Visit note: FPV shop chain, 5-inch freestyle quadcopter

The customer sells kits and spares to pilots who fly tricks over parks and empty buildings. They want their own 5-inch freestyle FPV quadcopter, 2,000 a year. Their pilots mix parts, so the usual fittings must fit.

What it must do:
- Run on 6S, 22.2 V nominal, with an XT60 plug. The pilot straps a 210 g battery on and pulls out of dives at 9 g.
- Give 15 N of thrust per rotor in bursts.
- Carry an action camera of up to 160 g on the usual three-prong hinge: 3 mm middle prong, 3.2 mm gaps, M5 bolt.
- Weigh no more than 550 g without battery and action camera.
- Fit a pack compartment of 300 by 340 mm, propellers on.
- Keep the propellers out of a picture 130 degrees wide with the flight camera level. The pilot sets that camera by hand from level to at least 40 degrees up.

What it must take:
- control boards on a 30.5 mm square with M3 screws, or on 20 mm with M2
- flight camera 19 mm wide, M2 threads in its sides
- video transmitter 33 by 33 by 10 mm, four M2 on a 25.5 mm square, with two antennas
- optional satellite receiver, 18 by 18 by 6 mm
- propellers with an M5 bore
- a USB-C plug for set-up, without opening the craft

It lands on gravel, dust and long grass, but isn't flown in rain. Crashes are normal. A pilot must be able to change a damaged arm in the field with hex keys, leaving the other arms and the boards in place.

They aim at a works cost of 240 euros without battery. Processes and suppliers are open.

The designer's answer:

Positions are in mm from the point midway between the motors, nose towards −x. Heights are from the ground.

**1. What the pilot's flying asks of the frame**

- Four rotors at 15 N give 60 N. At the mass limit, with battery and action camera, the craft weighs 0.92 kg × 9.81 = 9.0 N, so thrust is 6.6 times weight.
- The battery presses on the top with 0.21 × 9.81 × 9 = 18.5 N; I use 20 N.
- The action camera pulls with 0.16 × 9.81 × 9 = 14 N.

**2. Keeping propellers out of the picture**

The propellers sweep 127.4 mm. I put the motors at ±68.8 along and ±89.6 across, a 226 mm diagonal. Neighbouring discs clear by 137.6 − 127.4 = 10 mm, and the swept outline is 265 by 307 mm.

With the lens front at x = −108.5, the discs first appear 73 degrees off the nose, so 147 degrees are clear. A square layout on the same diagonal leaves about 122 degrees. The largest square that fits the pack, 172 mm between motors, leaves about 118. Either would need the lens farther forward, where it is easier to hit.

**3. Arms that come out singly**

A one-piece frame needs fewer screws, but one bent arm scraps it. I clamp four separate arms between a lower plate and a deck. Each has one M3 screw of its own and shares a second with its neighbour. With both out, a front arm slides out diagonally; a rear arm also needs the transmitter screw beside its root taken out, because that head hangs below the deck in its path. Its motor comes off by four screws and keeps its soldered leads.

Plates and arms are 7075-T6, drilled and routed from sheet without a die. Carbon laminate would be lighter, and stiffer for its weight, and would spring back or break where aluminium stays bent. It loses on two counts: the deck must spread the speed controller's heat, for which laminate needs an extra metal plate, and cut laminate strains the cost aim.

Plates are 2 mm and arms 5 mm. The front arm is weakest beside its first two slots. At 35 mm from the motor, about 4.9 mm of width is left: 15 × 35 / (4.9 × 5² / 6) = 26 MPa. With yield near 500 MPa, the arm itself starts to bend for good at about 290 N. Arms are flat with plain holes, so one shape turned over serves both sides.

**4. Fifteen newtons from each rotor**

Momentum theory sets the least power: the air passes a 0.0127 m² disc at √(15 / (2 × 1.2 × 0.0127)) = 22 m/s, so 15 × 22 = 330 W. A bought 23 by 6 mm wound stator of 1950 rpm/V gives 4.9 mN m/A, about 0.19 N m at 40 A after friction. At 31,000 rpm that is 0.19 × 3,246 = 617 W, a plausible margin for blade losses. That speed needs 31,000 / 1950 = 15.9 V of the 22.2 V, plus the windings' drop.

- Base and bell are turned and milled 7075. The mild steel flux ring has 14 broached magnet seats.
- The shaft is hardened 420 stainless in two 684 bearings. Thrust reaches the lower bearing through an end screw, washer and O-ring, so the rotor can rise slightly under load.
- Propellers are moulded polycarbonate, two of each hand. Short of the tips, their outer blades are 1.2 to 1.45 mm thick so that the mould fills, at some cost in torque.

**5. A quiet gyro over a hot speed controller**

Boards screwed to the frame would feel every rotor. The four stack screws therefore sit in a moulded TPU carrier, pressed into both plates and the arm roots. It also has the 20 mm pattern. Silicone grommets isolate each board again.

At 40 A a motor's current crosses two switches of 1.4 mΩ: 4 × 40² × 0.0028 = 18 W cold, an estimated 29 W hot. Two thermal pads lead this into the deck. Their ends overhang the carrier, so about 148 mm² lies on metal: 0.003 / (6 × 148 × 10⁻⁶) = 3.4 K/W uncompressed. At 15 A a motor, 4 W makes 14 K across the pads; at 40 A, 29 W would make 99 K, so that is for bursts only. How long the switches and the 60 A plug stand one has to be worked out.

The stack screws end at 37.5, so 23.5 mm standoffs put the top plate at 40, 2.5 mm clear.

**6. A nose that takes knocks, a top that carries the battery**

Two milled 7075 cage sides, 5.5 mm thick, guard the camera. TPU inserts in their windows hold it; a curved slot in each gives 0 to 45 degrees of tilt.

The battery stresses the top plate most if it presses on the rear span, between screws 64.5 mm apart: 20 × 64.5 / 4 = 323 N mm. Across the windows 16 mm of width is left there, so 323 / (16 × 2² / 6) = 30 MPa. Two die-cut rubber pads grip the battery.

**7. Soft and hard guards**

Feet, chin bumper, action camera mount, capacitor cradle, receiver holder, tail mount and satellite bracket are TPU, which yields on landing. Side covers and wire guards are polycarbonate, which keeps its shape over boards and leads. At 2,000 craft a year, moulding beats printing for these repeated pieces. It asks for draft, cored thick places and undercuts soft enough to strip.

**8. Leads and plugs**

- Three 20 AWG leads run along each arm under its guard to the speed controller.
- Two 14 AWG leads rise through the top plate's front notch to the XT60. A 1000 µF capacitor lies across the input.
- An eight-way harness joins the boards. The transmitter's plug has six ways and the receiver's four, so they can't be swapped.
- The right cover has a 14.9 by 7.1 mm USB-C window.

**Making**

- Routed sheet: three plates, front and rear arms
- Milled: cage sides, 6061 heat sink
- Turned: motor parts, standoffs, cover ties
- Moulded: TPU guards and mounts, polycarbonate covers, wire guards and propellers
- Die-cut: battery pads
- Etched and reflowed: two boards
- Bought: stators, magnets, bearings, camera, radio parts, antennas, capacitor, plug, screws

**Assembly**

1. Build and balance the rotors; fit them to their bases.
2. Fit press nuts, heat sink, transmitter, receiver and tail standoffs to the deck.
3. Put the carrier in the lower plate, add arms and deck, and screw up from below.
4. Fit the capacitor, nose and bumper.
5. Fit motors, feet, thermal pads and boards; solder the leads.
6. Fit guards, covers, tail and antennas, then the top plate and pads.
7. Test without propellers; fit them last.

**Check against the brief**

- Thrust, 15 N: to be tested on a stand.
- Mass, 550 g: not shown yet. The budget is 415 g; the aluminium frame brings it nearer 475 g, by estimate. Pieces, leads and loaded boards have to be added up, then weighed.
- Pack size, 300 by 340 mm: met, 265 by 307 mm.
- Clear picture, 130 degrees: met, 147 degrees.
- Camera tilt, at least 40 degrees: met, 0 to 45 degrees.
- Supply, 6S and XT60: met, motors rated 25.2 V, capacitor 35 V.
- Battery at 9 g: met, 30 MPa in the top plate against a yield near 500.
- Action camera: hinge fits, 3 mm prong, 3.2 mm gaps, M5 bore; shake under 14 N to be tested.
- Boards, camera, transmitter, satellite receiver, M5 propellers, USB-C: met, by holes on 30.5, 20 and 25.5 mm squares, 19 mm between camera inserts, an 18 mm tray, M5 shafts and room for a 12.35 by 6.5 mm plug.
- Arm change: met by layout, with one transmitter screw more for a rear arm; to be tried in the field.
- Gravel, dust, grass and crashes: to be tested. Boards are covered, not sealed.
- Cost, 240 euros: not costed; quotes and assembly time have to be added up. Unhanded arms, sheet plates and moulded guards serve it.

Trade-offs I accept: a hard crash leaves an arm bent, and there is no fuse, as is usual on such craft; unplugging isolates the craft.

Two more things stay open. The lens is flush with the cage when level, but its rim stands about 2.5 mm ahead at 30 degrees of tilt, so a flat hit can reach it; the cage nose must be lengthened past that. The arms ring at an estimated 150 to 165 Hz, near the rotor speed in hover, about 170 Hz, or 190 Hz with the action camera, so balance and gyro filtering matter; the arms' thickness or slots must change, or their shake and fatigue be worked out.

design.py (build123d, millimetres) builds the pieces and their assembly, and ends with product, the parts list, where each made piece names the folder of its shop programs. Its other words: bodies: what moves as one, the first standing still; joins: how the copies of a body hold; joints: a tree, each at 0 in the pose drawn; stops: copies that meet at the end of a range; cables: drawn only; order: each copy with the way it comes from, and how far; show: about six seconds of the product at work; carries: the load of its use; yearly: how many are made in a year; spec: the ratings, loads, sizes and flows of such a product; drives: what moves each axis; tools: tool points with their payload; balances: it walks, flies, swims or balances. Part 1 of 2:

FILE: design.py
"""5-inch freestyle FPV quadcopter. The nose points to -x, the left side is -y, the feet stand on z = 0."""
from functools import cache
from math import acos, atan2, cos, degrees, radians, sin, tan

from build123d import *


# ---- Layout
DIAGONAL, DIAGONAL_ANGLE = 226, 52.5
MOTOR_X, MOTOR_Y = DIAGONAL / 2 * cos(radians(DIAGONAL_ANGLE)), DIAGONAL / 2 * sin(radians(DIAGONAL_ANGLE))
FRONT_ARM_ANGLE, REAR_ARM_ANGLE = 58, 50
PLATE_T, ARM_T = 2, 5
TOP_T, PAD_T, STANDOFF_L = 2, 2, 23.5
LOWER_Z = 7.5
ARM_Z = LOWER_Z + PLATE_T
DECK_Z = ARM_Z + ARM_T
FLOOR_Z = DECK_Z + PLATE_T
TOP_Z = FLOOR_Z + STANDOFF_L
PAD_Z = TOP_Z + TOP_T
DRAFT = 1
M3_CLEAR, M2_CLEAR, TAPPING_CLEAR, TAPPING_PILOT, PILOT_DEPTH = 3.2, 2.2, 2.4, 1.7, 6.6
SUNK_HEAD_D, M3_SINK = 5.5, 5.6  # small heads: the sink is 1.2 deep and leaves a land of 0.8
SHOULDER_D, SHOULDER_L, SHOULDER_HEAD, SQUEEZE = 4, 1.5, (6, 1.5), 0.2  # the screws of feet and bumper seat on metal, and squeeze the soft piece by so much
SOFT_GRIP = SHOULDER_L + SQUEEZE

# ---- Frame screws, as (x, y) of the right-hand one
STACK_X, STACK_PITCH, SMALL_STACK_PITCH = -5.5, 30.5, 20
ROOT_REACH, ROOT_Y = 25.5, 12.5
FRONT_ROOT, REAR_ROOT, SIDE_SCREW = (STACK_X - ROOT_REACH, ROOT_Y), (STACK_X + ROOT_REACH, ROOT_Y), (STACK_X, 20.5)
TAIL_POST, CAGE_SCREW_Y = (84.5, 10.7), 13
CHIN_SCREW, TOP_FRONT_SCREW = (-93.5, CAGE_SCREW_Y), (-53.5, CAGE_SCREW_Y)
MOUNT_SCREWS = [(-81, CAGE_SCREW_Y), (-64, CAGE_SCREW_Y)]
CRADLE_SCREW, SPARE_HOLE, HOLDER_SCREW = (-50.5, 10), (-70.5, 10), (66, 13.5)
PRESS_NUT_D, PRESS_NUT_L, STANDOFF_D, STANDOFF_THREAD, STANDOFF_KNURL = 4.5, 1.8, 5, 7, 8

# ---- Plates: the right half of each outline, from nose to tail; a third number is that corner's radius
PLATE_R, WINDOW_R = 2, 1.3
LOWER_EDGE = [(-94.5, 0), (-94.5, 4), (-99, 10), (-98, 16), (-44, 18.7, 15), (-22, 30), (STACK_X, 25.5, 36), (11, 30), (25, 21), (25.5, 8), (19, 7), (17, 3), (17, 0)]
LOWER_WINDOWS = [[(-45, 12.5), (-41, 3), (-27, 3), (-27, 6), (-35, 7.5), (-37.5, 12.5)]]
LOWER_HEART = [(-85.5, 0), (-89, 5), (-86.5, 9.5), (-79.5, 9.5), (-74.5, 0)]
LOWER_HEX_X, LOWER_HEX_R = -60.5, 10
DECK_EDGE = [(-24.5, 0), (-24.5, 6), (-33, 6.5), (-36.5, 10), (-36.5, 20), (-21, 29.5), (STACK_X, 25.5, 36), (10, 29.5), (26, 20), (55, 20), (58, 18), (70, 18), (74, 14), (79, 13.5), (83, 15.5), (89.5, 14.5, 3), (89.5, 7.5, 3), (82, 3.5), (82, 0)]
DECK_WINDOWS = [[(13.5, 2.5), (28, 2.5), (30.5, 8), (24.5, 8), (21, 6), (13.5, 6)]]
DECK_TAIL_HEX_X, DECK_TAIL_HEX_R = 68, 7.5
TOP_EDGE = [(-49, 0), (-52.5, 6), (-58.8, 9), (-58.8, 17), (-25, 17), (-21, 13.3), (4.5, 13.3), (9, 17.5), (34, 17.5), (38, 15.3), (44, 16.8), (55, 16.3), (60, 12.5), (76, 11.7), (80.5, 15), (88.8, 15, 4), (88.8, 7, 3.5), (82, 5.5), (77.5, 2), (77.5, 0)]
TOP_WINDOWS = [[(-46, 3), (-38, 3), (-38.5, 8.5), (-42, 11), (-49, 10.5)],
               [(-33.5, 2.7), (28, 2.7), (33.5, 11.3), (25, 11.3), (19.5, 6.2), (-33.5, 6.2)],
               [(38, 2.7), (74, 2.7), (74, 6.7), (59.5, 7.3), (53.5, 11.5), (36, 6.5)]]
PAD_EDGE = [(-33, 16.8), (-26, 6.3), (19.5, 6.3), (25, 11.5), (32.5, 11.5), (33, 6.5), (36, 6.8), (53, 11.7), (58, 13.5), (55, 16.2), (44, 16.7), (38, 15.2), (34, 17.4), (9, 17.4), (4.5, 13.2), (-21, 13.2), (-25, 16.8)]
PAD_HOLE_D, PAD_R = 5, 0.8

# ---- Arms: the motor pad along (u) and across (v) the arm; the root from the stack's centre
MOTOR_PAD = [(-19, 4.9, 14), (-8, 10.5), (9, 10.2), (12.5, 5.9), (17.8, 5.8), (21.7, 0)]
MOTOR_PCD, TIP_HEX_U, TIP_HEX_R, ARM_WINDOW_R = 16, 15, 3.7, 1.7
MOTOR_WINDOW = [(-15.5, 2.5), (-2.5, 2.5), (-2.5, 7.8), (2.5, 7.8), (2.5, 2.5), (9, 2.5)]  # under the motor and its leads' sleeve
ARM_SLOTS = [(-1, -15, 5, 4.6), (-17.5, -32, 4.2, 3.6), (-34.5, -50, 3.6, 3.6)]  # under the wire guard and along it, from, to and both widths
ARM_ROOT = [(0.1, 27, 0.5), (0.1, 15.7, 0.5), (9.5, 15.7), (15.25, 21.45, 4.3), (21.45, 15.25, 4.3), (17.5, 11.3), (17.5, 7.5), (30, 7.5)]  # keyed on the stack carrier's lobe and flange
FRONT_ARM_EDGES = [(-37, -21, 20), (-43, -46, 90)], [(-17.5, -27, 18)]
REAR_ARM_EDGES = [(25, -21, 20), (31.5, -38, 60)], [(5, -27, 20)]

# ---- Camera cage, as (x, z)
CAGE_IN, CAGE_T, CAGE_CHAMFER, CAGE_R, NOSE_X, NOSE_RELIEF = 10.3, 5.5, 0.5, 1.7, -99.5, 1.2
CAGE_EDGE = [(-108.8, 25.2), (-100, TOP_Z), (-49.5, TOP_Z, 1), (-49.5, 35), (-56.5, 32.3, 6), (-75.5, 22.3, 4), (-83.5, ARM_Z), (-99.5, ARM_Z)]
CAGE_HEX = [(-104.8, 25.5), (-98, 37), (-86.5, 37), (-79.7, 25.5), (-86.5, 14), (-98, 14)]
CAGE_SLIT = [(-79.8, 36.7), (-53.8, 36.7, 1.25), (-74.8, 27.2)]
CAGE_THREADS, BLIND_DRILL = (4.6, 4.5, 8), 5.8

# ---- Camera and its inserts
CAMERA_W, CAMERA_Z, CAMERA_BACK, CAMERA_FRONT, LENS_FRONT, LENS_D = 19, 25.5, -85, -97, -108.5, 14
PIVOT, LOCK_R, LOCK_ANGLE, TILT = (-92, 28.5), 5.5, 7, 45
INSERT_T, INSERT_RIM, INSERT_GRIP, RIM_SQUEEZE = 3, 1.8, 0.1, 0.15  # the boss is so much larger all round than the window, the rim so much thicker than its gap
INSERT_NOSE = [(-95.5, 14), (-101.3, 25.5), (-95.5, 37)]
INSERT_LUG = 0.22  # the share of the window's two front flanks that the stop lugs bear on

# ---- Action camera mount: prongs and gaps of the usual three-prong fitting, for an M5 bolt and nut
MOUNT_T, MOUNT_SINK, HINGE, PRONG_R, PRONG_MID, PRONG_GAP, PRONG_LEFT, PRONG_RIGHT = 3.5, 0.7, (-80.5, 55.5), 7.7, 3, 3.2, 4.6, 3.8
MOUNT_EDGE = [(-84.3, 0), (-84.3, 9.6, 0.5), (-88.5, 16.5, 1), (-62, 16.5), (-59.3, 13), (-59.3, 9.5), (-62.5, 6), (-62.5, 0)]
MOUNT_CORE, MOUNT_CORE_H = [(-81, 7.3), (-67, 7.3)], 3  # cored out under the prongs
HINGE_D, NUT_AF, NUT_DEPTH, PRONG_TAIL, BUTTON_SEAT_D = 5.2, 8.1, 2, -63, 6.2

# ---- Soft guards
FOOT_EDGE = [(-10, 0), (-10, 5.6, 1), (3.5, 10.3), (9.5, 10.4), (13, 7.8), (19, 7.6), (24.1, 0)]
FOOT_CUP_U, FOOT_RAMP = 12.5, ((10.5, 0), (25, 8))
FOOT_CORES = [([(14, 3.8), (17.5, 3.8), (19.5, 0)], 2.6), ([(-1, 1.5), (11, 1.5), (13, 3.8), (16.5, 3.8)], 4.3), ([(10.2, 6.8), (13.6, 5.4)], 6),
              ([(-8.2, 4.3), (1.2, 7.5), (1.2, 1.3), (11, 1.3)], 7.8)]  # under the arm, half outline and depth
BUMPER_Z = 5
BUMPER_SIDE = [(-86.5, BUMPER_Z, 0), (-86.5, LOWER_Z, 0), (-99.1, LOWER_Z, 0), (-99.1, 8.6, 0), (-102.3, 14, 0), (-104, 13, 0), (-99.8, BUMPER_Z)]
BUMPER_IN, BUMPER_OUT, BUMPER_BAR = 9.3, 16.9, -91
BUMPER_FRONT, BUMPER_BACK = [(-96.6, 0), (-96.6, 3.3), (-99.1, 6.6), (-99.1, 9.6)], [(-98.95, 9.6), (-94.75, 3.9), (-94.75, 0)]  # the wall in the lower plate's notch
GUARD_FROM, GUARD_L, GUARD_W, GUARD_H, GUARD_WALL, GUARD_BEVEL, GUARD_SEAM = -21, 51, 9.6, 4.6, 1.3, 1.2, (1.4, 0.2)
FRONT_GUARD, REAR_GUARD = (0.7, -2), (-0.1, 1)  # shift and turn, with which a left guard follows its arm
SLEEVE_FROM, SLEEVE_L = -19.3, 8.3

# ---- Side covers, as (x, z)
COVER_Y, COVER_T, COVER_TOP, COVER_LIP, WING_Z, TAB_Y = 26, 1.8, 37, 20.8, (24.6, 35), 11.5
COVER_PANEL = [(-31.3, 35), (-29.5, COVER_TOP), (13, COVER_TOP), (13, 20), (9.5, FLOOR_Z), (-24, FLOOR_Z)]
COVER_FIELD = [(-29, 33.6), (-27.6, 35.3), (11.3, 35.3), (11.3, 21), (8.8, 18.7), (-22.9, 18.7)]
COVER_TAB = [(-38, 36), (-44.5, 36), (-47, 32.5), (-43.5, 21.3), (-37.5, 21.3), (-34.3, 24.6)]
COVER_TIES, TIE_D, TIE_THREAD, WING_RUN, COVER_STOP_X = [(-43.2, 32.8), (-40.6, 24.4)], 3.8, 5, 8.5, -40
USB_WINDOW = (-7.9, 7), (-2, 5.1)  # on the right, for a USB-C plug of 12.35 x 6.5
CLIP_BORE, CLIP_WALL, CLIP_MOUTH, WING_KNEE = STANDOFF_D + 0.1, 1.2, STANDOFF_D - 0.6, (16, -18.3)
COVER_DOTS, COVER_CHEVRONS = (-22.6, 32.7, 5.2, 7, 1.4), [(-16.5, 2.2), (-9, 2.6), (-1, 3.2), (8, 4)]

# ---- Tail
SLEEVE_R, CHEEK_IN, CHEEK_OUT, T_AT, T_BOSS_R, T_BOSS_OUT, T_BODY_D = 4.6, 7, 10, (101.5, 11.5), 5, 12.7, 3.8
CHEEK_EDGE = [(86, FLOOR_Z, 0), (91.5, FLOOR_Z, 3), (97.8, 9.5, 0), (106.3, 11.5, 0), (106.3, 26, 2), (97, 33.2, 0), (97, 36, 0), (86, 36, 0)]
FAN_X, FAN_EDGE = (89.3, 97), [(0, 32), (CHEEK_OUT, 32), (13.2, 42), (5.8, 43.7), (5.2, 41), (4.2, 41), (4, 45), (0, 45)]
AERIAL_AT, AERIAL_BACK, AERIAL_OUT, AERIAL_D, AERIAL_IN, AERIAL_L, AERIAL_CAP = (93.9, 9.6, 43), 16.5, 13, 3.5, 10, 45, (14.5, 13.5)
AERIAL_SOCKET, AERIAL_BORE_L, COAX_SLIT = 3.3, 19, 1.3
T_WEB, T_DIMPLE = [(88, FLOOR_Z), (91.5, FLOOR_Z, 3), (97.8, 9.5), (104.2, 15.6), (93, 22.5, 3), (88, 22.5)], ((96.3, 14), 1.2)
TRAY_AT, TRAY_TILT, TRAY_L, TRAY_W, TRAY_H, TRAY_WALL, TONGUE_L, TONGUE_H = (118, 17.3), 38, 24, 23, 9, 2, 12.5, 7.5
SATELLITE, TRAY_GRIP, TRAY_LIP, TRAY_LIP_L = (18, 6), 0.1, 0.6, 6  # an 18 x 18 x 6 receiver: pinched across, and held down by two lips
TRAY_SCREWS = [(-21.4, -4.6), (-14.6, -4.6)]
HOLDER_X, HOLDER_L, HOLDER_W, HOLDER_H, RECEIVER, RECEIVER_Z = 66, 14, 35, 9, (10.4, 18, 4), 22.5
VTX_X, VTX_W, VTX_H, VTX_PITCH, SINK_W, SINK_T, SINK_HEX_R, FIN_H, FIN_PITCH, FIN_GAP = 41.5, 33, 10, 25.5, 31, 1, 10, 3.5, 3.1, 1.8
VTX_SOCKET, VTX_SOCKET_H = (13.5, 6), 1.2  # U.FL, on top

# ---- Stack
CARRIER_HALF, CARRIER_LOBE, CARRIER_FLANGE, CARRIER_SEAT_Z = 13.5, 4.4, 15.6, 12.5
CARRIER_GRIP, CARRIER_LEAD, CARRIER_HOLE = 0.2, 0.6, 2.7  # oversize on each side and each face of the flange; lead-in; the holes that grip the stack screws
BOARD_T, GROMMET_H, GROMMET_D, GROMMET_HOLE, GROMMET_FOOT = 1.6, 8, 6, 4, 3.5
GROMMET_SQUEEZE = 0.5  # a grommet is this much taller than it sits, so that the stack nuts press the ESC on its thermal pads
ESC_Z = FLOOR_Z + GROMMET_FOOT
FC_Z = ESC_Z + GROMMET_H
ESC_TOP, FC_TOP, SOCKET_X, SOCKET_Y = ESC_Z + BOARD_T, FC_Z + BOARD_T, 20, 5.5
STACK_NUT_Z = FLOOR_Z + 2 * GROMMET_H
ESC_EDGE = [(-24, 0), (-24, 9.5), (-21, 11.5), (-20.5, 19.5), (-15, 19.8), (-13.5, 22.5), (13.5, 22.5), (15, 19.8), (20.5, 19.5), (20.5, 0)]
FC_EDGE = [(-20, 0), (-20, 19.7, 4), (20, 19.7, 4), (20, 0)]
VOLTS, MOTOR_PADS, MOTOR_PAD_Y, BATTERY_PAD, BATTERY_HOLE, CAP_PAD = 22.2, (10, 6, 2), 20.6, (-21.2, 5.6), 2.9, (-22.6, 1.3)  # from the stack's centre
THERMAL_PAD, THERMAL_PAD_Y = (23, 4, 3), 15.5  # on the deck, under each row of the ESC's low-side switches, which the grommets press into it
CAP_X, CAP_Z, CAP_D, CAP_L = -70, ARM_Z + 7.5, 10, 20
PLUG_AT, PLUG_TURN, PLUG_L, PLUG_CAP_L = (-22, -6, 73.5), (41, -33, -54), 15.5, 12

# ---- Motor 2306, heights from the arm's top face
BASE_H, COLUMN_D, COLUMN_TOP, SEAT_D, BASE_HUB_D, SPACER_D = 4, 10.6, 12.6, 12, 12.6, 7.8
BEARING_D, BEARING_W, JOURNAL_D, LOWER_BEARING_Z = 9, 4, 4, 3  # 684
BEARING_SEAT = BEARING_D - 0.01
STATOR_D, STATOR_H, STATOR_Z, SLOTS, END_TURN = 23, 6, 5.7, 12, 1.1
POLES, AIR_GAP, MAGNET_T, MAGNET_H, MAGNET_ARC, MAGNET_Z, GLUE = 14, 0.15, 1, 7, 18, 5.2, 0.02
MAGNET_R = STATOR_D / 2 + AIR_GAP
RING_IN, RING_OUT, RING_Z, RING_H = MAGNET_R + MAGNET_T + GLUE, 13.9, 5, 7.2
RIB_R, SEAT_PLAY = RING_IN - 0.25, 0.2  # the ribs between the magnets' seats; degrees of play at each side of a magnet
BELL_R, BELL_TOP, BELL_SEAT_D, BELL_HUB_Z, WINDOWS = 14.4, 17.3, 5.2, 13.8, 6
BELL_SECTION = [(BELL_SEAT_D / 2 + 0.3, BELL_HUB_Z), (9.5, BELL_HUB_Z), (12.7, 12.9), (12.7, RING_Z + RING_H), (RING_OUT + GLUE, RING_Z + RING_H), (RING_OUT + GLUE, RING_Z - 0.2),
                (BELL_R, RING_Z - 0.2), (BELL_R, 13.2), (13.6, 14), (5.8, 16.5), (5.8, BELL_TOP), (BELL_SEAT_D / 2, BELL_TOP), (BELL_SEAT_D / 2, BELL_HUB_Z + 0.3)]
GATE_RECESS_D, GATE_RECESS_H = 8.5, 0.6  # in the propeller's seat, so that the vestige of the hub's gate stands free
LARGE_WINDOW, SMALL_WINDOW = [(6.4, 0), (6.4, 2.3), (12.2, 2.3), (12.6, 0)], [(7, 0), (12.3, 3), (12.3, 0)]
SHAFT_FROM, SHAFT_TOP, SHAFT_THREAD_Z, COLLAR_D, SHAFT_BORE, END_THREAD, JOURNAL_R = 2.15, 30.6, 21, 6.6, (2.5, 5), 5.4, 0.15

# ---- Propeller 5145: radius, leading edge (y, z), trailing edge (y, z), thickness
HUB_D, HUB_H, HUB_BORE, BLADES, TRAILING_EDGE, CAMBER = 12.8, 7, 5.1, 3, 0.3, 0.04
BLADE_NOSE, BLADE_TAIL = 2, 1.7  # their lengths, in thicknesses; between them the blade keeps a wall that fills in polycarbonate
BLADE = [(3.2, 3.4, 5.8, -3.4, 1.1, 2.6), (10, 5.3, 6.3, -6.6, 0.8, 2.2), (17, 6.2, 6.8, -8.1, 0.7, 1.8), (24, 6.4, 7.1, -8.3, 0.7, 1.6), (32, 6.2, 6.9, -7.5, 1, 1.5), (41, 5.6, 6.3, -6.1, 1.6, 1.45),
         (50, 4.5, 5.5, -5, 2, 1.4), (56.5, 3.2, 4.6, -4.4, 2.1, 1.3), (61, 1.5, 3.8, -4.1, 2.2, 1.2), (63.6, -0.7, 3.1, -3.9, 2.2, 0.7)]
BLADE_ANGLES = {"front left": 5, "front right": 25, "rear left": 5, "rear right": 34}
BELL_ANGLES = (30, 0, 25, 10)

UP = (Align.CENTER, Align.CENTER, Align.MIN)
DOWN = (Align.CENTER, Align.CENTER, Align.MAX)


# ---- Sketch helpers
def outline(points, radius=0, plane=Plane.XY):
    """A polygon with round corners; a third number in a point is that corner's own radius."""
    corners = []
    if sum(p[0] * q[1] - p[1] * q[0] for p, q in zip(points, points[1:] + points[:1])) < 0:
        points = points[::-1]
    for before, here, after in zip(points[-1:] + points[:-1], points, points[1:] + points[:1]):
        p, r = Vector(*here[:2]), here[2] if len(here) > 2 else radius
        a, b = (Vector(*before[:2]) - p).normalized(), (Vector(*after[:2]) - p).normalized()
        if a.dot(b) < -0.99999:
            continue
        half = acos(a.dot(b)) / 2
        corners.append((p + a * (r / tan(half)), p + (a + b).normalized() * (r / sin(half) - r), p + b * (r / tan(half))) if r else (p,))
    edges = []
    for corner, following in zip(corners, corners[1:] + corners[:1]):
        if len(corner) == 3:
            edges.append(Edge.make_three_point_arc(*corner))
        if (following[0] - corner[-1]).length > 1e-6:
            edges.append(Edge.make_line(corner[-1], following[0]))
    return plane * Face(Wire(edges))


def flipped(points):
    return [(p[0], -p[1], *p[2:]) for p in points]


def whole(half):
    """A symmetric outline from its right half."""
    return half + flipped([p for p in half if p[1]])[::-1]


def pairs(*spots):
    return [(x, side * y) for x, y in spots for side in (-1, 1)]


def square(pitch, x=0):
    return pairs((x - pitch / 2, pitch / 2), (x + pitch / 2, pitch / 2))


def polar(r, angle, centre=(0, 0)):
    return centre[0] + r * cos(radians(angle)), centre[1] + r * sin(radians(angle))


def toward(a, b, share):
    return tuple(p + (q - p) * share for p, q in zip(a, b))


def hexagon(x, r):
    return [polar(r, 60 * k, (x, 0)) for k in range(6)]


def level(z):
    return Plane.XY.offset(z)


def left(y):
    """The upright plane at y to the left of the centre line, with (x, z) for coordinates; it faces left."""
    return Plane.XZ.offset(y)


def section(points):
    """A half section (r, z) to be revolved."""
    return outline(points, 0, Plane.XZ)


def arm_place(fore, side):
    """Origin on the floor under a motor, x outward along its arm. fore and side are -1 for front and left."""
    angle = 180 - FRONT_ARM_ANGLE if fore < 0 else REAR_ARM_ANGLE
    return Pos(fore * MOTOR_X, side * MOTOR_Y) * Rot(0, 0, side * angle)


def guard_place(fore, side):
    """Origin on the arm's top face, at the wire guard's outer end."""
    shift, turn = FRONT_GUARD if fore < 0 else REAR_GUARD
    return arm_place(fore, side) * Pos(GUARD_FROM, -side * shift, DECK_Z) * Rot(0, 0, -side * turn)


def carrier_outline(grow=0, x=0):
    """The plates' opening for the stack carrier."""
    half, lobe, hole = CARRIER_HALF + grow, CARRIER_LOBE + grow, STACK_PITCH / 2
    reach = lobe * 2 ** 0.5
    quarter = [(half, half - reach, 3), (hole + reach, hole, lobe - 0.1), (hole, hole + reach, lobe - 0.1), (half - reach, half, 3)]
    return [(x + px * c - py * s, px * s + py * c, r) for c, s in ((1, 0), (0, 1), (-1, 0), (0, -1)) for px, py, r in quarter]


MOTOR_HOLES = [polar(MOTOR_PCD / 2, 45 + 90 * k) for k in range(4)]
LOCK = polar(LOCK_R, -90 - LOCK_ANGLE, PIVOT)


def make_lower_plate():
    with BuildPart() as plate:
        extrude(outline(whole(LOWER_EDGE), PLATE_R), PLATE_T)
        for window in (carrier_outline(x=STACK_X), whole(LOWER_HEART), hexagon(LOWER_HEX_X, LOWER_HEX_R), *LOWER_WINDOWS, *map(flipped, LOWER_WINDOWS)):
            extrude(outline(window, WINDOW_R), PLATE_T, mode=Mode.SUBTRACT)
        with Locations(Rot(180, 0, 0)), Locations(*pairs(FRONT_ROOT, REAR_ROOT, SIDE_SCREW)):
            CounterSinkHole(M3_CLEAR / 2, M3_SINK / 2, counter_sink_angle=90)
        with Locations(*pairs(CHIN_SCREW)):
            Hole(M3_CLEAR / 2)
        with Locations(*pairs(CRADLE_SCREW, SPARE_HOLE)):
            Hole(TAPPING_CLEAR / 2)
    return plate.part


def make_deck_plate():
    with BuildPart() as plate:
        extrude(outline(whole(DECK_EDGE), PLATE_R), PLATE_T)
        for window in (carrier_outline(x=STACK_X), hexagon(VTX_X, SINK_HEX_R + 0.3), hexagon(DECK_TAIL_HEX_X, DECK_TAIL_HEX_R), *DECK_WINDOWS, *map(flipped, DECK_WINDOWS)):
            extrude(outline(window, WINDOW_R), PLATE_T, mode=Mode.SUBTRACT)
        for spots, d in ((pairs(FRONT_ROOT, SIDE_SCREW), PRESS_NUT_D), (pairs(REAR_ROOT, TAIL_POST), M3_CLEAR), (square(VTX_PITCH, VTX_X), M2_CLEAR), (pairs(HOLDER_SCREW), TAPPING_CLEAR)):
            with Locations(*spots):
                Hole(d / 2)
    return plate.part


def make_top_plate():
    with BuildPart() as plate:
        extrude(outline(whole(TOP_EDGE), PLATE_R), TOP_T)
        for window in (*TOP_WINDOWS, *map(flipped, TOP_WINDOWS)):
            extrude(outline(window, WINDOW_R), TOP_T, mode=Mode.SUBTRACT)
        with Locations((0, 0, TOP_T)), Locations(*pairs(TOP_FRONT_SCREW, REAR_ROOT, TAIL_POST)):
            CounterSinkHole(M3_CLEAR / 2, M3_SINK / 2, counter_sink_angle=90)
    return plate.part


def arm_spots(fore, points):
    """Points given along and across the left arm, in the frame's coordinates."""
    return [(*tuple((arm_place(fore, -1) * Pos(*p[:2])).position)[:2], *p[2:]) for p in points]


def arm_outline(fore):
    outer, inner = FRONT_ARM_EDGES if fore < 0 else REAR_ARM_EDGES
    root = [(STACK_X + fore * p[0], -p[1], *p[2:]) for p in ARM_ROOT]
    return root + outer + arm_spots(fore, whole(MOTOR_PAD))[::fore] + inner


def arm(fore):
    """A left arm; turned over, it is the right one. Half a hole at its root shares the side screw with its neighbour."""
    with BuildPart() as blank:
        extrude(outline(arm_outline(fore), PLATE_R), ARM_T)
        for window in (hexagon(TIP_HEX_U, TIP_HEX_R), whole(MOTOR_WINDOW)):
            extrude(outline(arm_spots(fore, window), ARM_WINDOW_R), ARM_T, mode=Mode.SUBTRACT)
        for start, end, w0, w1 in ARM_SLOTS:
            extrude(guard_place(fore, -1) * outline(whole([(end, w1 / 2), (start, w0 / 2)]), ARM_WINDOW_R, level(-DECK_Z)), ARM_T, mode=Mode.SUBTRACT)
        with Locations(*arm_spots(fore, MOTOR_HOLES), *flipped([FRONT_ROOT if fore < 0 else REAR_ROOT, SIDE_SCREW])):
            Hole(M3_CLEAR / 2)
    return blank.part


def make_front_arm():
    return arm(-1)


def make_rear_arm():
    return arm(1)


def mirrored(part):
    with BuildPart() as other:
        mirror(part, Plane.XZ)
    return other.part


def make_battery_pad():
    """The right one; the adhesive is on its underside."""
    with BuildPart() as pad:
        extrude(outline(PAD_EDGE, PAD_R), PAD_T)
        with Locations(REAR_ROOT):
            Hole(PAD_HOLE_D / 2)
    return pad.part


def make_left_battery_pad():
    return mirrored(make_battery_pad())


# ---- Aluminium frame pieces
@cache
def make_left_cage_side():
    with BuildPart() as side:
        extrude(outline(CAGE_EDGE, CAGE_R, left(CAGE_IN)), CAGE_T)
        for window in (CAGE_HEX, CAGE_SLIT):
            extrude(outline(window, CAGE_R, left(CAGE_IN)), CAGE_T, mode=Mode.SUBTRACT)
        chamfer(side.faces().sort_by(Axis.Y)[0].edges(), CAGE_CHAMFER)
        with Locations((NOSE_X, -CAGE_IN, ARM_Z)):
            Box(15, NOSE_RELIEF, TOP_Z, align=(Align.MAX, Align.MAX, Align.MIN), mode=Mode.SUBTRACT)
        for (x, y), depth in zip((*MOUNT_SCREWS, TOP_FRONT_SCREW), CAGE_THREADS):
            with Locations((x, -y, TOP_Z)):
                Cylinder(1.5, depth, align=DOWN, mode=Mode.SUBTRACT)
        with Locations((MOUNT_SCREWS[0][0], -CAGE_SCREW_Y, TOP_Z)):
            Cylinder(1.25, BLIND_DRILL, align=DOWN, mode=Mode.SUBTRACT)
        with Locations((CHIN_SCREW[0], -CHIN_SCREW[1], ARM_Z)):
            Cylinder(1.5, 6, align=UP, mode=Mode.SUBTRACT)
    return side.part


def make_right_cage_side():
    return mirrored(make_left_cage_side())


def spacer(d, length, thread, depth):
    """A round spacer, tapped from both ends."""
    core = (thread - {2: 0.4, 3: 0.5}[thread]) / 2
    bore = [(thread / 2, 0), (thread / 2, depth), (core, depth), (core, length - depth), (thread / 2, length - depth), (thread / 2, length)]
    with BuildPart() as post:
        revolve(section(bore + [(d / 2 - 0.2, length), (d / 2, length - 0.2), (d / 2, 0.2), (d / 2 - 0.2, 0)]), Axis.Z)
    return post.part


def make_standoff():
    """Knurled in the middle, where a gripper holds it against the screw; the knurl is drawn plain"""
    return spacer(STANDOFF_D, STANDOFF_L, 3, STANDOFF_THREAD)


def make_cover_tie():
    return spacer(TIE_D, 2 * TAB_Y, 2, TIE_THREAD)


FIN_GAPS, SINK_HEX_CORNER = [(k - 2) * FIN_PITCH for k in range(5)], 1.5


def sink_outline():
    return outline(whole([(-SINK_W / 2, SINK_W / 2), (SINK_W / 2, SINK_W / 2)]), 2.5)


def make_heat_sink():
    """Lies under the transmitter, with thermal paste between; its fins stand through the deck into the airstream."""
    with BuildPart() as sink:
        extrude(outline(hexagon(0, SINK_HEX_R), SINK_HEX_CORNER), -FIN_H)
        with Locations(*[(0, y) for y in FIN_GAPS]):
            Box(SINK_W, FIN_GAP, FIN_H, align=DOWN, mode=Mode.SUBTRACT)
        extrude(sink_outline(), SINK_T)
        with Locations(*square(VTX_PITCH)):
            Hole(M2_CLEAR / 2)
    return sink.part


# ---- Moulded pieces
def make_stack_carrier():
    """A preloaded soft mount: pressed into both plates and all four arm roots, which it pilots, its flange squeezed between the plates."""
    middle, flange, rise = level(ARM_Z + ARM_T / 2), CARRIER_FLANGE + CARRIER_GRIP, ARM_T / 2 + PLATE_T - CARRIER_LEAD
    with BuildPart() as carrier:
        for way in (1, -1):
            extrude(outline(whole([(-flange, flange), (flange, flange)]), 3, middle), way * (ARM_T / 2 + CARRIER_GRIP), taper=DRAFT)
            body = extrude(outline(carrier_outline(CARRIER_GRIP), 0, middle), way * rise, taper=DRAFT)
            extrude(body.faces().sort_by(Axis.Z)[-1 if way > 0 else 0], CARRIER_LEAD, taper=30)
        extrude(outline(whole([(-11.3, 0), (-11.3, 4.5), (-4.5, 11.3), (4.5, 11.3), (11.3, 4.5), (11.3, 0)]), 1.5, level(FLOOR_Z)), -7.7, taper=2, mode=Mode.SUBTRACT)
        near, far = SMALL_STACK_PITCH / 2 * 2 ** 0.5, STACK_PITCH / 2 * 2 ** 0.5
        for k in range(4):
            recess = outline(whole([(near - 2.4, 3), (far + 3, 3)]), 2.9, level(LOWER_Z))
            extrude(Rot(0, 0, 45 + 90 * k) * recess, CARRIER_SEAT_Z - LOWER_Z, taper=0.6, mode=Mode.SUBTRACT)
        for pitch, d in ((STACK_PITCH, CARRIER_HOLE), (SMALL_STACK_PITCH, 2.1)):
            with Locations(*square(pitch)):
                Hole(d / 2)
    return carrier.part


def make_foot():
    with BuildPart() as foot:
        plan = outline(whole(FOOT_EDGE), 1.5, level(ARM_Z))
        extrude(plan, ARM_T, taper=DRAFT)
        with Locations((FOOT_CUP_U, 0, ARM_Z)):
            Box(40, 40, ARM_T, align=(Align.MAX, Align.CENTER, Align.MIN), mode=Mode.SUBTRACT)
        extrude(outline(whole([(p[0] + 0.2, p[1] and p[1] + 0.15) for p in MOTOR_PAD[2:]]), 1.5, level(DECK_Z)), -ARM_T, taper=0.6, mode=Mode.SUBTRACT)
        extrude(plan, -ARM_Z, taper=4.5)
        extrude(outline([*FOOT_RAMP, (FOOT_RAMP[1][0], 0)], 0, Plane.XZ), 15, both=True, mode=Mode.SUBTRACT)
        for core, depth in FOOT_CORES:
            extrude(outline(whole(core), 1, level(ARM_Z)), -depth, taper=DRAFT, mode=Mode.SUBTRACT)
        with Locations(*[(u, v, ARM_Z) for u, v in MOTOR_HOLES if u < 0]):  # room for the inner motor screws' heads
            Cylinder(BUTTON_SEAT_D / 2, 2, align=DOWN, mode=Mode.SUBTRACT)
        with Locations(*[p for p in MOTOR_HOLES if p[0] > 0]):
            Hole(SHOULDER_D / 2 + 0.05)
            Cone(BUTTON_SEAT_D / 2 + 0.1, BUTTON_SEAT_D / 2, ARM_Z - SOFT_GRIP, align=UP, mode=Mode.SUBTRACT)
    return foot.part


def make_chin_bumper():
    with BuildPart() as bumper:
        extrude(outline(BUMPER_SIDE, 1.5, Plane.XZ), BUMPER_OUT + 1, both=True)
        extrude(outline(whole([(-110, BUMPER_OUT), (-85, BUMPER_OUT)]), 0, level(16)), -14, taper=DRAFT, mode=Mode.INTERSECT)
        extrude(outline(whole([(-112, BUMPER_IN), (-80, BUMPER_IN)]), 0, level(2)), 15, taper=DRAFT, mode=Mode.SUBTRACT)
        extrude(outline(whole(BUMPER_FRONT + [(BUMPER_BAR, BUMPER_FRONT[-1][1])]), 0, level(BUMPER_Z)), LOWER_Z - BUMPER_Z)
        extrude(outline(whole(BUMPER_FRONT + BUMPER_BACK), 0, level(LOWER_Z)), PLATE_T)
        with Locations(*pairs(CHIN_SCREW)):
            Cylinder(SHOULDER_D / 2 + 0.05, LOWER_Z, align=UP, mode=Mode.SUBTRACT)
            Cylinder(BUTTON_SEAT_D / 2, LOWER_Z - SOFT_GRIP, align=UP, mode=Mode.SUBTRACT)
    return bumper.part


@cache
def make_left_camera_insert():
    """Pressed into the cage's window, on all six of its flanks: two lugs reach round the front corners. The ends of the curved slot are the camera's stops."""
    front, upper, *_, lower = CAGE_HEX
    nose = INSERT_NOSE[1]
    lugs = [(*toward(lower, front, INSERT_LUG), 0.7), (*toward(INSERT_NOSE[0], nose, INSERT_LUG + 0.1), 0.7), nose, (*toward(INSERT_NOSE[2], nose, INSERT_LUG + 0.1), 0.7), (*toward(upper, front, INSERT_LUG), 0.7)]
    with BuildPart() as insert:
        boss = outline(lugs + CAGE_HEX[1:], CAGE_R)
        extrude(left(CAMERA_W / 2) * Face(boss.outer_wire().offset_2d(INSERT_GRIP)), INSERT_T, dir=(0, -1, 0))
        chamfer(insert.faces().sort_by(Axis.Y)[0].edges(), 0.4)
        rim = [(x + INSERT_RIM, z + INSERT_RIM * (z - CAMERA_Z) / (upper[1] - CAMERA_Z)) for x, z in CAGE_HEX[2:5]]
        extrude(outline(INSERT_NOSE + rim, CAGE_R, left(CAMERA_W / 2)), CAGE_IN - CAMERA_W / 2 + RIM_SQUEEZE)
        with BuildSketch(left(CAMERA_W / 2)):
            with Locations(PIVOT):
                Circle(1.05)
            with BuildLine():
                way = CenterArc(PIVOT, LOCK_R, -90 - LOCK_ANGLE, -TILT)
            SlotArc(way, 2.1)
            with Locations(*[polar(3.4, angle, PIVOT) for angle in (-35, 170)]):
                Circle(0.6)
        extrude(amount=INSERT_T, mode=Mode.SUBTRACT)
    return insert.part


def make_right_camera_insert():
    return mirrored(make_left_camera_insert())


PRONGS = [(-PRONG_MID / 2 - PRONG_GAP - PRONG_LEFT, -PRONG_MID / 2 - PRONG_GAP), (-PRONG_MID / 2, PRONG_MID / 2), (PRONG_MID / 2 + PRONG_GAP, PRONG_MID / 2 + PRONG_GAP + PRONG_RIGHT)]


def nut_pocket():
    return outline([polar(NUT_AF / 3 ** 0.5, 30 + 60 * k, HINGE) for k in range(6)], 0.4, left(-PRONGS[0][0] - NUT_DEPTH))


def make_action_camera_mount():
    top = TOP_Z + MOUNT_T
    with BuildPart() as mount:
        with BuildSketch(Plane.XZ):
            with BuildLine():
                crown = ThreePointArc(polar(PRONG_R, 215, HINGE), polar(PRONG_R, 120, HINGE), polar(PRONG_R, 31, HINGE))
                Polyline(crown @ 1, (PRONG_TAIL, top), (PRONG_TAIL, TOP_Z + 1), (MOUNT_EDGE[0][0] + 0.2, TOP_Z + 1), (MOUNT_EDGE[0][0] + 0.1, top + 2), crown @ 0)
            make_face()
        extrude(amount=14, both=True)
        lean, crest = 0.2, HINGE[1] + PRONG_R + 1
        comb = [(-15, TOP_Z, 0), (-15, top - 0.2, 0), (PRONGS[0][0] - lean, top - 0.2, 3.5), (PRONGS[0][0] + lean, crest, 0)]
        for (_, y0), (y1, _) in zip(PRONGS, PRONGS[1:]):
            comb += [(y0 - lean, crest, 0), (y0 + 0.05, top + 2.5, 1.2), (y1 - 0.05, top + 2.5, 1.2), (y1 + lean, crest, 0)]
        comb += [(PRONGS[2][1] - lean, crest, 0), (PRONGS[2][1] + lean, top - 0.2, 3.5), (15, top - 0.2, 0), (15, TOP_Z, 0)]
        extrude(outline(comb, 0, Plane.YZ), -100, mode=Mode.INTERSECT)
        extrude(outline(whole(MOUNT_EDGE), 1.5, level(TOP_Z)), MOUNT_T, taper=DRAFT)
        extrude(outline(whole(MOUNT_CORE), 2, level(TOP_Z)), MOUNT_CORE_H, taper=2, mode=Mode.SUBTRACT)
        with Locations(left(0)), Locations(HINGE):
            Cylinder(HINGE_D / 2, 30, mode=Mode.SUBTRACT)
        extrude(nut_pocket(), NUT_DEPTH + 1, mode=Mode.SUBTRACT)
        with Locations((0, 0, top - MOUNT_SINK)), Locations(*pairs(*MOUNT_SCREWS)):
            Cylinder(M3_CLEAR / 2, MOUNT_T, align=DOWN, mode=Mode.SUBTRACT)
            Cone(BUTTON_SEAT_D / 2 - 0.15, BUTTON_SEAT_D / 2 - 0.05, 4, align=UP, mode=Mode.SUBTRACT)
    return mount.part


def make_wire_guard():
    def channel(width, height, bevel):
        return outline([(-width / 2, 0), (width / 2, 0), (width / 2 - 0.1, height - bevel), (width / 2 - bevel, height), (bevel - width / 2, height), (0.1 - width / 2, height - bevel)], 0, Plane.YZ)
    with BuildPart() as guard:
        extrude(channel(GUARD_W - 2 * GUARD_SEAM[1], GUARD_H, GUARD_BEVEL), -GUARD_L)
        Box(GUARD_L, GUARD_W, GUARD_SEAM[0], align=(Align.MAX, Align.CENTER, Align.MIN))
        extrude(channel(GUARD_W - 2 * GUARD_WALL, GUARD_H - GUARD_WALL, GUARD_BEVEL / 2), -GUARD_L, mode=Mode.SUBTRACT)
        with Locations(*[(x, 0, GUARD_H) for x in (-2.5, 2.5 - GUARD_L, 2.5 - GUARD_L / 2, -2.5 - GUARD_L / 2)]):
            Box(1.6, 3.2, 0.25, align=DOWN, mode=Mode.SUBTRACT)
        with Locations((-GUARD_L / 2, 0, GUARD_H)):
            Box(0.6, GUARD_W, 0.2, align=DOWN, mode=Mode.SUBTRACT)
    return guard.part


def cover_edge(z):
    """Where the panel's slanted front edge lies at a height."""
    (xa, za), (xb, zb) = COVER_PANEL[0], COVER_PANEL[-1]
    return xa + (xb - xa) * (z - za) / (zb - za)


def clip_pin():
    """The left clip's bore, which widens downward."""
    return Pos(REAR_ROOT[0], -REAR_ROOT[1], WING_Z[1]) * Cone(CLIP_BORE / 2 + 0.3, CLIP_BORE / 2, 33, align=DOWN, mode=Mode.PRIVATE)


def rear_wing():
    """Runs from the left panel round the boards' corner, and ends in a clip that snaps over the standoff by 0.3 a lip."""
    root, (z0, z1), (post_x, post_y), (knee_x, knee_y) = COVER_T - COVER_Y - 0.6, WING_Z, REAR_ROOT, WING_KNEE
    ring, lip = CLIP_BORE / 2 + CLIP_WALL, CLIP_MOUTH / 2
    with BuildPart() as wing:
        with BuildSketch(level(z0)):
            add(outline([(10.5, root), (12.8, root), (knee_x + COVER_T, knee_y - 0.6, 3), (knee_x + COVER_T + 0.2, -post_y), (post_x - ring, -post_y), (knee_x, knee_y, 1.2)]))
            with Locations((post_x, -post_y)):
                Circle(ring)
                add(outline([(lip, 0), (lip, 1.5), (lip + 1.5, 4), (-lip - 1.5, 4), (-lip, 1.5), (-lip, 0)]), mode=Mode.SUBTRACT)
        extrude(amount=z1 - z0)
        add(clip_pin(), mode=Mode.SUBTRACT)
        extrude(outline([(root, z0), (0, z0 + 0.3), (0, z1 - 0.3), (root, z1)], 0, Plane.YZ), 30, mode=Mode.INTERSECT)
    return wing.part


@cache
def make_left_side_cover():
    inner, (z0, z1), edge, (knee_x, knee_y) = COVER_Y - COVER_T, WING_Z, cover_edge, WING_KNEE
    with BuildPart() as cover:
        extrude(outline(COVER_PANEL, 0.8, left(inner)), COVER_T)
        chamfer(cover.faces().sort_by(Axis.Y)[0].edges(), 0.6)
        with BuildSketch(left(COVER_Y)):
            add(outline(COVER_FIELD, 1.2))
            offset(amount=-0.7, mode=Mode.SUBTRACT)
        extrude(amount=-0.3, mode=Mode.SUBTRACT)
        # The lip over the stack
        loft([outline([(-29, COVER_TOP - 1.8 + d), (12.2, COVER_TOP - 1.8 + d), (12.2, COVER_TOP - d), (-29 + d, COVER_TOP - d)], 0, left(y)) for y, d in ((inner + 0.5, 0.05), (COVER_LIP, 0.2))])
        # The front wing, with its vents and its tab
        wing = [outline([(edge(z0) + 0.3 - run, z0 + d), (edge(z0) + 2.4 - run, z0 + d), (edge(z1) + 2.4 - run, z1 - d), (edge(z1) + 0.3 - run, z1 - d)], 0, left(y))
                for y, run, d in ((inner + 0.5, 0, 0), (TAB_Y + 0.5, WING_RUN, 0.2))]
        loft(wing)
        for z in (z0 + 3, z1 - 3):
            extrude(outline([(edge(z) - 5.5, z - 0.7), (edge(z) - 0.3, z - 0.7), (edge(z) - 0.8, z + 0.7), (edge(z) - 6, z + 0.7)], 0, left(inner)), TAB_Y - inner, taper=0.6, mode=Mode.SUBTRACT)
        extrude(outline(COVER_TAB, 1.5, left(TAB_Y)), COVER_T)
        extrude(outline([(COVER_STOP_X - 1.2, z1), (COVER_STOP_X + 1.2, z1), (COVER_STOP_X + 0.8, TOP_Z), (COVER_STOP_X - 0.8, TOP_Z)], 0, left(TAB_Y)), COVER_T)  # a stop under the top plate
        add(rear_wing())
        stop = [(knee_x + u, knee_y + v) for u, v in ((0.2, 1), (1.7, 1), (1.7, 3.2), (0.2, 3.2))]
        extrude(outline(stop, 0, level(z1 - 1)), TOP_Z - z1 + 1)  # the rear stop
        x, z, pitch, count, d = COVER_DOTS
        with Locations(left(COVER_Y)):
            with Locations(*[(x + k * pitch, z) for k in range(count)]):
                Cylinder(d / 2, COVER_T, align=DOWN, mode=Mode.SUBTRACT)
        for x, h in COVER_CHEVRONS:
            mark = [(x, 25), (x - 0.55 * h, 25 + h), (x - 0.55 * h - 1.2, 25 + h), (x - 1.2, 25), (x - 0.55 * h - 1.2, 25 - h), (x - 0.55 * h, 25 - h)]
            extrude(outline(mark, 0, left(COVER_Y)), -0.35, mode=Mode.SUBTRACT)
        with Locations(left(TAB_Y)), Locations(*COVER_TIES):
            Cylinder(M2_CLEAR / 2, COVER_T, align=UP, mode=Mode.SUBTRACT)
    return cover.part


def make_right_side_cover():
    with BuildPart() as cover:
        mirror(make_left_side_cover(), Plane.XZ)
        (x0, x1), (z0, z1) = (STACK_X + u for u in USB_WINDOW[0]), (FC_TOP + v for v in USB_WINDOW[1])
        extrude(outline([(x0, z0), (x1, z0), (x1, z1), (x0, z1)], 1.5, left(-COVER_Y)), COVER_T, mode=Mode.SUBTRACT)
    return cover.part


def make_capacitor_cradle():
    """The can snaps in from above and lies between two low end walls."""
    half, start, end = CAP_D / 2 + 2, CAP_X - 1.8, CAP_X + CAP_L + 1.8
    with BuildPart() as cradle:
        extrude(outline(whole([(start, half), (end, half)]), 1, level(ARM_Z)), 13.5, taper=DRAFT)
        extrude(outline([(start - 1, CAP_Z + 1.5), (end - 10, CAP_Z + 2), (end - 5, CAP_Z + 7), (start - 1, CAP_Z + 7)], 0, Plane.XZ), 10, both=True, mode=Mode.SUBTRACT)
        for x, y in pairs(CRADLE_SCREW):
            ear = [(x - 6.5, y * 0.6, 0), (x + 1, y * 0.6, 0.5), (x + 3.2, y * 0.85), (x + 3.2, y * 1.32, 3), (x - 3, y * 1.32, 3)]
            extrude(outline(ear, 1, level(ARM_Z)), PILOT_DEPTH + 1, taper=DRAFT)
        with Locations((CAP_X + CAP_L / 2, 0, CAP_Z)):
            Cylinder(CAP_D / 2, CAP_L + 0.4, rotation=(0, 90, 0), mode=Mode.SUBTRACT)
        extrude(outline(whole([(start - 2, CAP_D / 2 - 0.1), (end + 2, CAP_D / 2 - 0.1)]), 0, level(CAP_Z + 8)), -10, taper=2, mode=Mode.SUBTRACT)
        with Locations((0, 0, ARM_Z)), Locations(*pairs(CRADLE_SCREW)):
            Cylinder(TAPPING_PILOT / 2, PILOT_DEPTH, align=UP, mode=Mode.SUBTRACT)
    return cradle.part


def make_receiver_holder():
    length, width, _ = RECEIVER
    with BuildPart() as holder:
        loft([outline(whole([(-l / 2, w / 2), (l / 2, w / 2)]), 1.5, level(z)) for l, w, z in ((HOLDER_L, HOLDER_W, 0), (HOLDER_L - 0.2, HOLDER_W - 0.3, 3), (HOLDER_L - 0.6, HOLDER_W - 8, HOLDER_H))], ruled=True)
        extrude(outline(whole([(-length / 2, 9.5), (length / 2, 9.5)]), 1), RECEIVER_Z - FLOOR_Z - 1.6, taper=2, mode=Mode.SUBTRACT)
        seat = RECEIVER_Z - FLOOR_Z
        extrude(outline(whole([(-length / 2 - 0.2, width / 2 + 0.2), (length / 2 + 0.2, width / 2 + 0.2)]), 0.3, level(HOLDER_H)), seat - HOLDER_H, taper=DRAFT, mode=Mode.SUBTRACT)
        extrude(outline(whole([(-HOLDER_L, 6), (HOLDER_L, 6)]), 0, level(HOLDER_H)), seat + 1 - HOLDER_H, taper=15, mode=Mode.SUBTRACT)
        with Locations(*pairs((0, HOLDER_SCREW[1]))):
            Cylinder(TAPPING_PILOT / 2, PILOT_DEPTH, align=UP, mode=Mode.SUBTRACT)
    return holder.part


def aerial_place(side):
    return Pos(AERIAL_AT[0], side * AERIAL_AT[1], AERIAL_AT[2]) * Rot(0, AERIAL_BACK, 0) * Rot(-side * AERIAL_OUT, 0, 0)


TRAY_PLACE = Pos(TRAY_AT[0], 0, TRAY_AT[1]) * Rot(0, TRAY_TILT, 0)
TAIL_SCREWS = [((p := (TRAY_PLACE * Pos(x, 0, z)).position).X, p.Z) for x, z in TRAY_SCREWS]


def coax_slit(place):
    """An upright slit from the fan's front to the axis of the socket at place, through which an antenna's lead is laid in."""
    axis, rows = Plane(place).z_dir, []
    turn = Rot(0, 0, degrees(atan2(axis.Y, axis.X)))
    for z, width in ((FAN_EDGE[0][1], COAX_SLIT), (48, COAX_SLIT + 0.3)):
        rows.append(Pos(place.position + axis * (z - place.position.Z) / axis.Z) * turn * outline(whole([(-16, width / 2), (0, width / 2)])))
    return loft(rows, mode=Mode.PRIVATE)

def make_tail_mount():
    """Two sleeves over the tail standoffs, a fan with the video antennas' slit sockets, and cheeks for the bracket and the T antenna."""
    with BuildPart() as mount:
        extrude(outline(CHEEK_EDGE, 0, Plane.XZ), CHEEK_OUT, both=True)
        with Locations(left(0)), Locations(T_AT):
            Cylinder(T_BOSS_R, 2 * T_BOSS_OUT)
        extrude(outline(T_WEB, 0, Plane.XZ), T_BOSS_OUT, both=True)
        extrude(outline(whole([(80, CHEEK_IN - 0.25), (110, CHEEK_IN + 0.1)]), 0, level(5)), FAN_EDGE[0][1] - 5, mode=Mode.SUBTRACT)
        fan = [(-y, z) for y, z in FAN_EDGE[1:-1]][::-1] + FAN_EDGE[1:-1]
        extrude(outline(fan, 0, Plane.YZ.offset(FAN_X[0])), FAN_X[1] - FAN_X[0] + 0.3)
        extrude(outline([(FAN_X[0] - 0.1, TOP_Z), (FAN_X[0] + 1.8, 47), (FAN_X[0] - 0.1, 47)], 0, Plane.XZ), 15, both=True, mode=Mode.SUBTRACT)
        with Locations((0, 0, FLOOR_Z)), Locations(*pairs(TAIL_POST)):
            Cone(SLEEVE_R + 0.25, SLEEVE_R, STANDOFF_L, align=UP)
            Cone(STANDOFF_D / 2 + 0.23, STANDOFF_D / 2 + 0.02, STANDOFF_L, align=UP, mode=Mode.SUBTRACT)
        socket = section([(0, 5), (AERIAL_SOCKET / 2, 5), (AERIAL_SOCKET / 2, -AERIAL_BORE_L), (0, -AERIAL_BORE_L - 1)])
        for side in (-1, 1):
            revolve(aerial_place(side) * socket, Axis(aerial_place(side)), mode=Mode.SUBTRACT)
        single = Pos(sum(FAN_X) / 2 + 0.6, 0, FAN_EDGE[0][1])  # the socket for a single antenna
        with Locations(single):
            Cone(1.8, 2, 15, align=UP, mode=Mode.SUBTRACT)
        for place in (aerial_place(-1), single, aerial_place(1)):
            add(coax_slit(place), mode=Mode.SUBTRACT)
        with Locations((T_AT[0], 0, T_AT[1])):  # the T antenna goes in from the right, its lead hanging through this slit
            Box(COAX_SLIT + 0.1, 20, 10, align=(Align.CENTER, Align.MIN, Align.MAX), mode=Mode.SUBTRACT)
        with Locations(left(T_BOSS_OUT), left(-T_BOSS_OUT)), Locations(T_DIMPLE[0]):
            Cylinder(T_DIMPLE[1] / 2, 2, mode=Mode.SUBTRACT)
        with Locations(left(0)):
            with Locations(T_AT):
                Cylinder(T_BODY_D / 2 - 0.1, 30, mode=Mode.SUBTRACT)
            with Locations(*TAIL_SCREWS):
                Cylinder(TAPPING_CLEAR / 2, 30, mode=Mode.SUBTRACT)
    return mount.part


def make_satellite_bracket():
    """A tray into which an 18 mm satellite receiver snaps, on a tongue between the tail mount's cheeks."""
    size, height = SATELLITE
    half, length, lid = (size - TRAY_GRIP) / 2, size / 2 + 0.1, TRAY_WALL + height + 0.1
    lip = [(half + 0.3, lid), (size / 2 - TRAY_LIP, lid), (size / 2 - TRAY_LIP + 0.02, lid + 0.6), (half + 0.3, TRAY_H + 0.9), (half + 1.7, TRAY_H + 0.9), (half + 1.8, lid)]
    with BuildPart() as bracket:
        extrude(outline(whole([(-TRAY_L, TRAY_W / 2), (0, TRAY_W / 2)]), 1), TRAY_H, taper=DRAFT)
        extrude(outline(whole([(-TRAY_L + 0.3, CHEEK_IN - 0.1), (TONGUE_L - TRAY_L, CHEEK_IN - 0.02)]), 1), -TONGUE_H, taper=0.6)
        extrude(outline(whole([(-TRAY_L / 2 - length, half), (length - TRAY_L / 2, half)]), 0.3, level(TRAY_WALL)), TRAY_H, taper=-0.6, mode=Mode.SUBTRACT)
        for side in (-1, 1):
            extrude(outline([(side * y, z) for y, z in lip], 0, Plane.YZ.offset(-TRAY_L / 2)), TRAY_LIP_L / 2, both=True)
        extrude(outline(whole([(-5, 4.5), (2, 4.5)]), 0, level(TRAY_H)), -4.5, taper=3, mode=Mode.SUBTRACT)
        mid = (TRAY_SCREWS[0][0] + TRAY_SCREWS[1][0]) / 2
        extrude(outline(whole([(mid - 1.3, 4.5), (mid + 1.3, 4.5)]), 0.8, level(TRAY_WALL)), -TRAY_WALL - TONGUE_H, taper=DRAFT, mode=Mode.SUBTRACT)
        with Locations(left(0)), Locations(*TRAY_SCREWS):
            Cylinder(TAPPING_PILOT / 2, TRAY_W, mode=Mode.SUBTRACT)
    return bracket.part


def blade_section(r, lead_y, lead_z, trail_y, trail_z, thick):
    """A cambered aerofoil: an elliptic nose, and an ogive tail that runs out to a thin trailing edge. The mould parts on its camber line."""
    lead, trail = Vector(r, lead_y, lead_z), Vector(r, trail_y, trail_z)
    chord, steps, points = (lead - trail).length, [sin(radians(angle)) for angle in range(-90, 91, 9)], []
    for s in steps:
        t = s * s
        nose, tail = max(1 - t * chord / (BLADE_NOSE * thick), 0), max(1 - (1 - t) * chord / (BLADE_TAIL * thick), 0)
        skin = (thick * (1 - nose ** 2) ** 0.5 - (thick - TRAILING_EDGE) * tail ** 2) / 2
        points.append(lead + (trail - lead) * t + Vector(0, 0, CAMBER * chord * 4 * t * (1 - t) + (skin if s > 0 else -skin)))
    return Face(Wire([Edge.make_spline(points, parameters=steps), Edge.make_line(points[-1], points[0])]))


@cache
def make_anticlockwise_propeller():
    with BuildPart() as blade:
        loft([blade_section(*row) for row in BLADE])
    with BuildPart() as propeller:
        revolve(section([(0, 0), (HUB_D / 2 - 0.1, 0), (HUB_D / 2, HUB_H / 2), (HUB_D / 2 - 0.1, HUB_H), (0, HUB_H)]), Axis.Z)
        with PolarLocations(0, BLADES):
            add(blade.part)
        Cone(HUB_BORE / 2, HUB_BORE / 2 + 0.07, HUB_H, align=UP, mode=Mode.SUBTRACT)  # slides on the M5 shaft
    return propeller.part


def make_clockwise_propeller():
    return mirrored(make_anticlockwise_propeller())


# ---- Motor
BASE_EDGE = [(*polar(r, 90 * k + a), radius) for k in range(4) for r, a, radius in ((BASE_HUB_D / 2 - 0.4, 0, 2), (11.3, 45 - 14.9, 2.8), (11.3, 45 + 14.9, 2.8))]
UPPER_BEARING_Z = COLUMN_TOP - BEARING_W


def make_motor_base():
    seat, bore, step = BEARING_SEAT / 2, SPACER_D / 2, LOWER_BEARING_Z + BEARING_W
    with BuildPart() as base:
        extrude(outline(BASE_EDGE), BASE_H)
        revolve(section([(0, BASE_H), (SEAT_D / 2, BASE_H), (SEAT_D / 2, STATOR_Z), (COLUMN_D / 2, STATOR_Z), (COLUMN_D / 2, COLUMN_TOP - 0.2), (COLUMN_D / 2 - 0.2, COLUMN_TOP), (0, COLUMN_TOP)]), Axis.Z)
        revolve(section([(0, 0), (seat + 0.3, 0), (seat, 0.3), (seat, step), (bore, step), (bore, UPPER_BEARING_Z), (seat, UPPER_BEARING_Z), (seat, COLUMN_TOP - 0.2), (seat + 0.2, COLUMN_TOP), (0, COLUMN_TOP)]), Axis.Z, mode=Mode.SUBTRACT)
        with Locations(*MOTOR_HOLES):
            Cylinder(1.5, BASE_H, align=UP, mode=Mode.SUBTRACT)
    return base.part


def bell_windows():
    """One large window, and the small one in the fork of the next spoke."""
    return [Rot(0, 0, turn * 360 / WINDOWS) * outline(whole(window), 0.85, level(RING_Z + RING_H)) for window, turn in ((LARGE_WINDOW, 0), (SMALL_WINDOW, 0.5))]


def make_bell():
    with BuildPart() as bell:
        revolve(section(BELL_SECTION), Axis.Z)
        with Locations((0, 0, BELL_TOP)):
            Cylinder(GATE_RECESS_D / 2, GATE_RECESS_H, align=DOWN, mode=Mode.SUBTRACT)
        for k in range(WINDOWS):
            for window in bell_windows():
                extrude(Rot(0, 0, k * 360 / WINDOWS) * window, 6, mode=Mode.SUBTRACT)
    return bell.part


def make_flux_ring():
    """Fourteen seats, with ribs between them that set the magnets' pitch. Its wall carries their flux at under 1.7 T, and backs the bell's thin skirt."""
    seat = section([(RIB_R - 1, 0), (RING_IN, 0), (RING_IN, RING_H), (RIB_R - 1, RING_H)])
    with BuildPart() as ring:
        revolve(section([(RIB_R, 0), (RING_OUT, 0), (RING_OUT, RING_H - 0.2), (RING_OUT - 0.2, RING_H), (RIB_R, RING_H)]), Axis.Z)
        for k in range(POLES):
            revolve(Rot(0, 0, k * 360 / POLES - SEAT_PLAY) * seat, Axis.Z, MAGNET_ARC + 2 * SEAT_PLAY, mode=Mode.SUBTRACT)
    return ring.part


SHAFT_SKIN = [(JOURNAL_D / 2 - 0.3, SHAFT_FROM), (JOURNAL_D / 2 - 0.005, SHAFT_FROM + 0.3), (JOURNAL_D / 2 - 0.005, COLUMN_TOP, JOURNAL_R), (2.7, COLUMN_TOP), (2.7, COLUMN_TOP + 0.4), (COLLAR_D / 2, COLUMN_TOP + 0.4), (COLLAR_D / 2, BELL_HUB_Z),
              (BELL_SEAT_D / 2 + 0.015, BELL_HUB_Z), (BELL_SEAT_D / 2 + 0.015, BELL_TOP - 0.6), (2.5, BELL_TOP - 0.2), (2.5, SHAFT_TOP - 0.5), (2, SHAFT_TOP)]


def make_motor_shaft():
    """Hardened to 42 HRC; the journal ends in a radius that the bearing's corner clears."""
    d, depth = SHAFT_BORE
    with BuildPart() as shaft:
        revolve(section([(0, SHAFT_FROM), *SHAFT_SKIN, (0, SHAFT_TOP)]), Axis.Z)
        with Locations((0, 0, SHAFT_TOP)):
            Cylinder(d / 2, depth, align=DOWN, mode=Mode.SUBTRACT)
        with Locations((0, 0, SHAFT_FROM)):
            Cylinder(1.25, END_THREAD, align=UP, mode=Mode.SUBTRACT)
            Cylinder(2.05 / 2, END_THREAD + 1, align=UP, mode=Mode.SUBTRACT)
    return shaft.part


# ---- Boards, bare
def board(edge, lead_holes=()):
    with BuildPart() as laminate:
        extrude(outline(whole(edge), 1.5), BOARD_T)
        with Locations(*square(STACK_PITCH)):
            Hole(GROMMET_HOLE / 2)
        for spot in lead_holes:
            with Locations(spot):
                Hole(BATTERY_HOLE / 2)
    return laminate.part


def make_speed_controller():
    return board(ESC_EDGE, pairs(BATTERY_PAD))


def make_flight_controller():
    return board(FC_EDGE)


# ---- Bought parts
def turned(points):
    with BuildPart() as part:
        revolve(section(points), Axis.Z)
    return part.part


def tube(inside, outside, length):
    return turned([(inside / 2, 0), (outside / 2, 0), (outside / 2, length), (inside / 2, length)])


def screw(d, length, head, key, top):
    """head: the half section of its head; the key's socket is sunk from top."""
    with BuildPart() as part:
        revolve(section([(0, -length), (d / 2 - 0.3, -length), (d / 2, 0.3 - length), *head, (0, top)]), Axis.Z)
        extrude(outline(hexagon(0, key / 3 ** 0.5), 0, level(top)), -d / 3, mode=Mode.SUBTRACT)
    return part.part


def button_screw(d, length):
    r, h = {3: (2.85, 1.65), 2.5: (2.35, 1.4)}[d]
    return screw(d, length, [(d / 2, 0), (r, 0), (r, 0.15 * h), (0.9 * r, 0.42 * h), (0.68 * r, 0.74 * h), (0.45 * r, h)], 2 if d == 3 else 1.5, h)


def sunk_screw(length):
    return screw(3, length, [(1.5, 1.5 - SUNK_HEAD_D / 2), (SUNK_HEAD_D / 2, 0)], 2, 0)
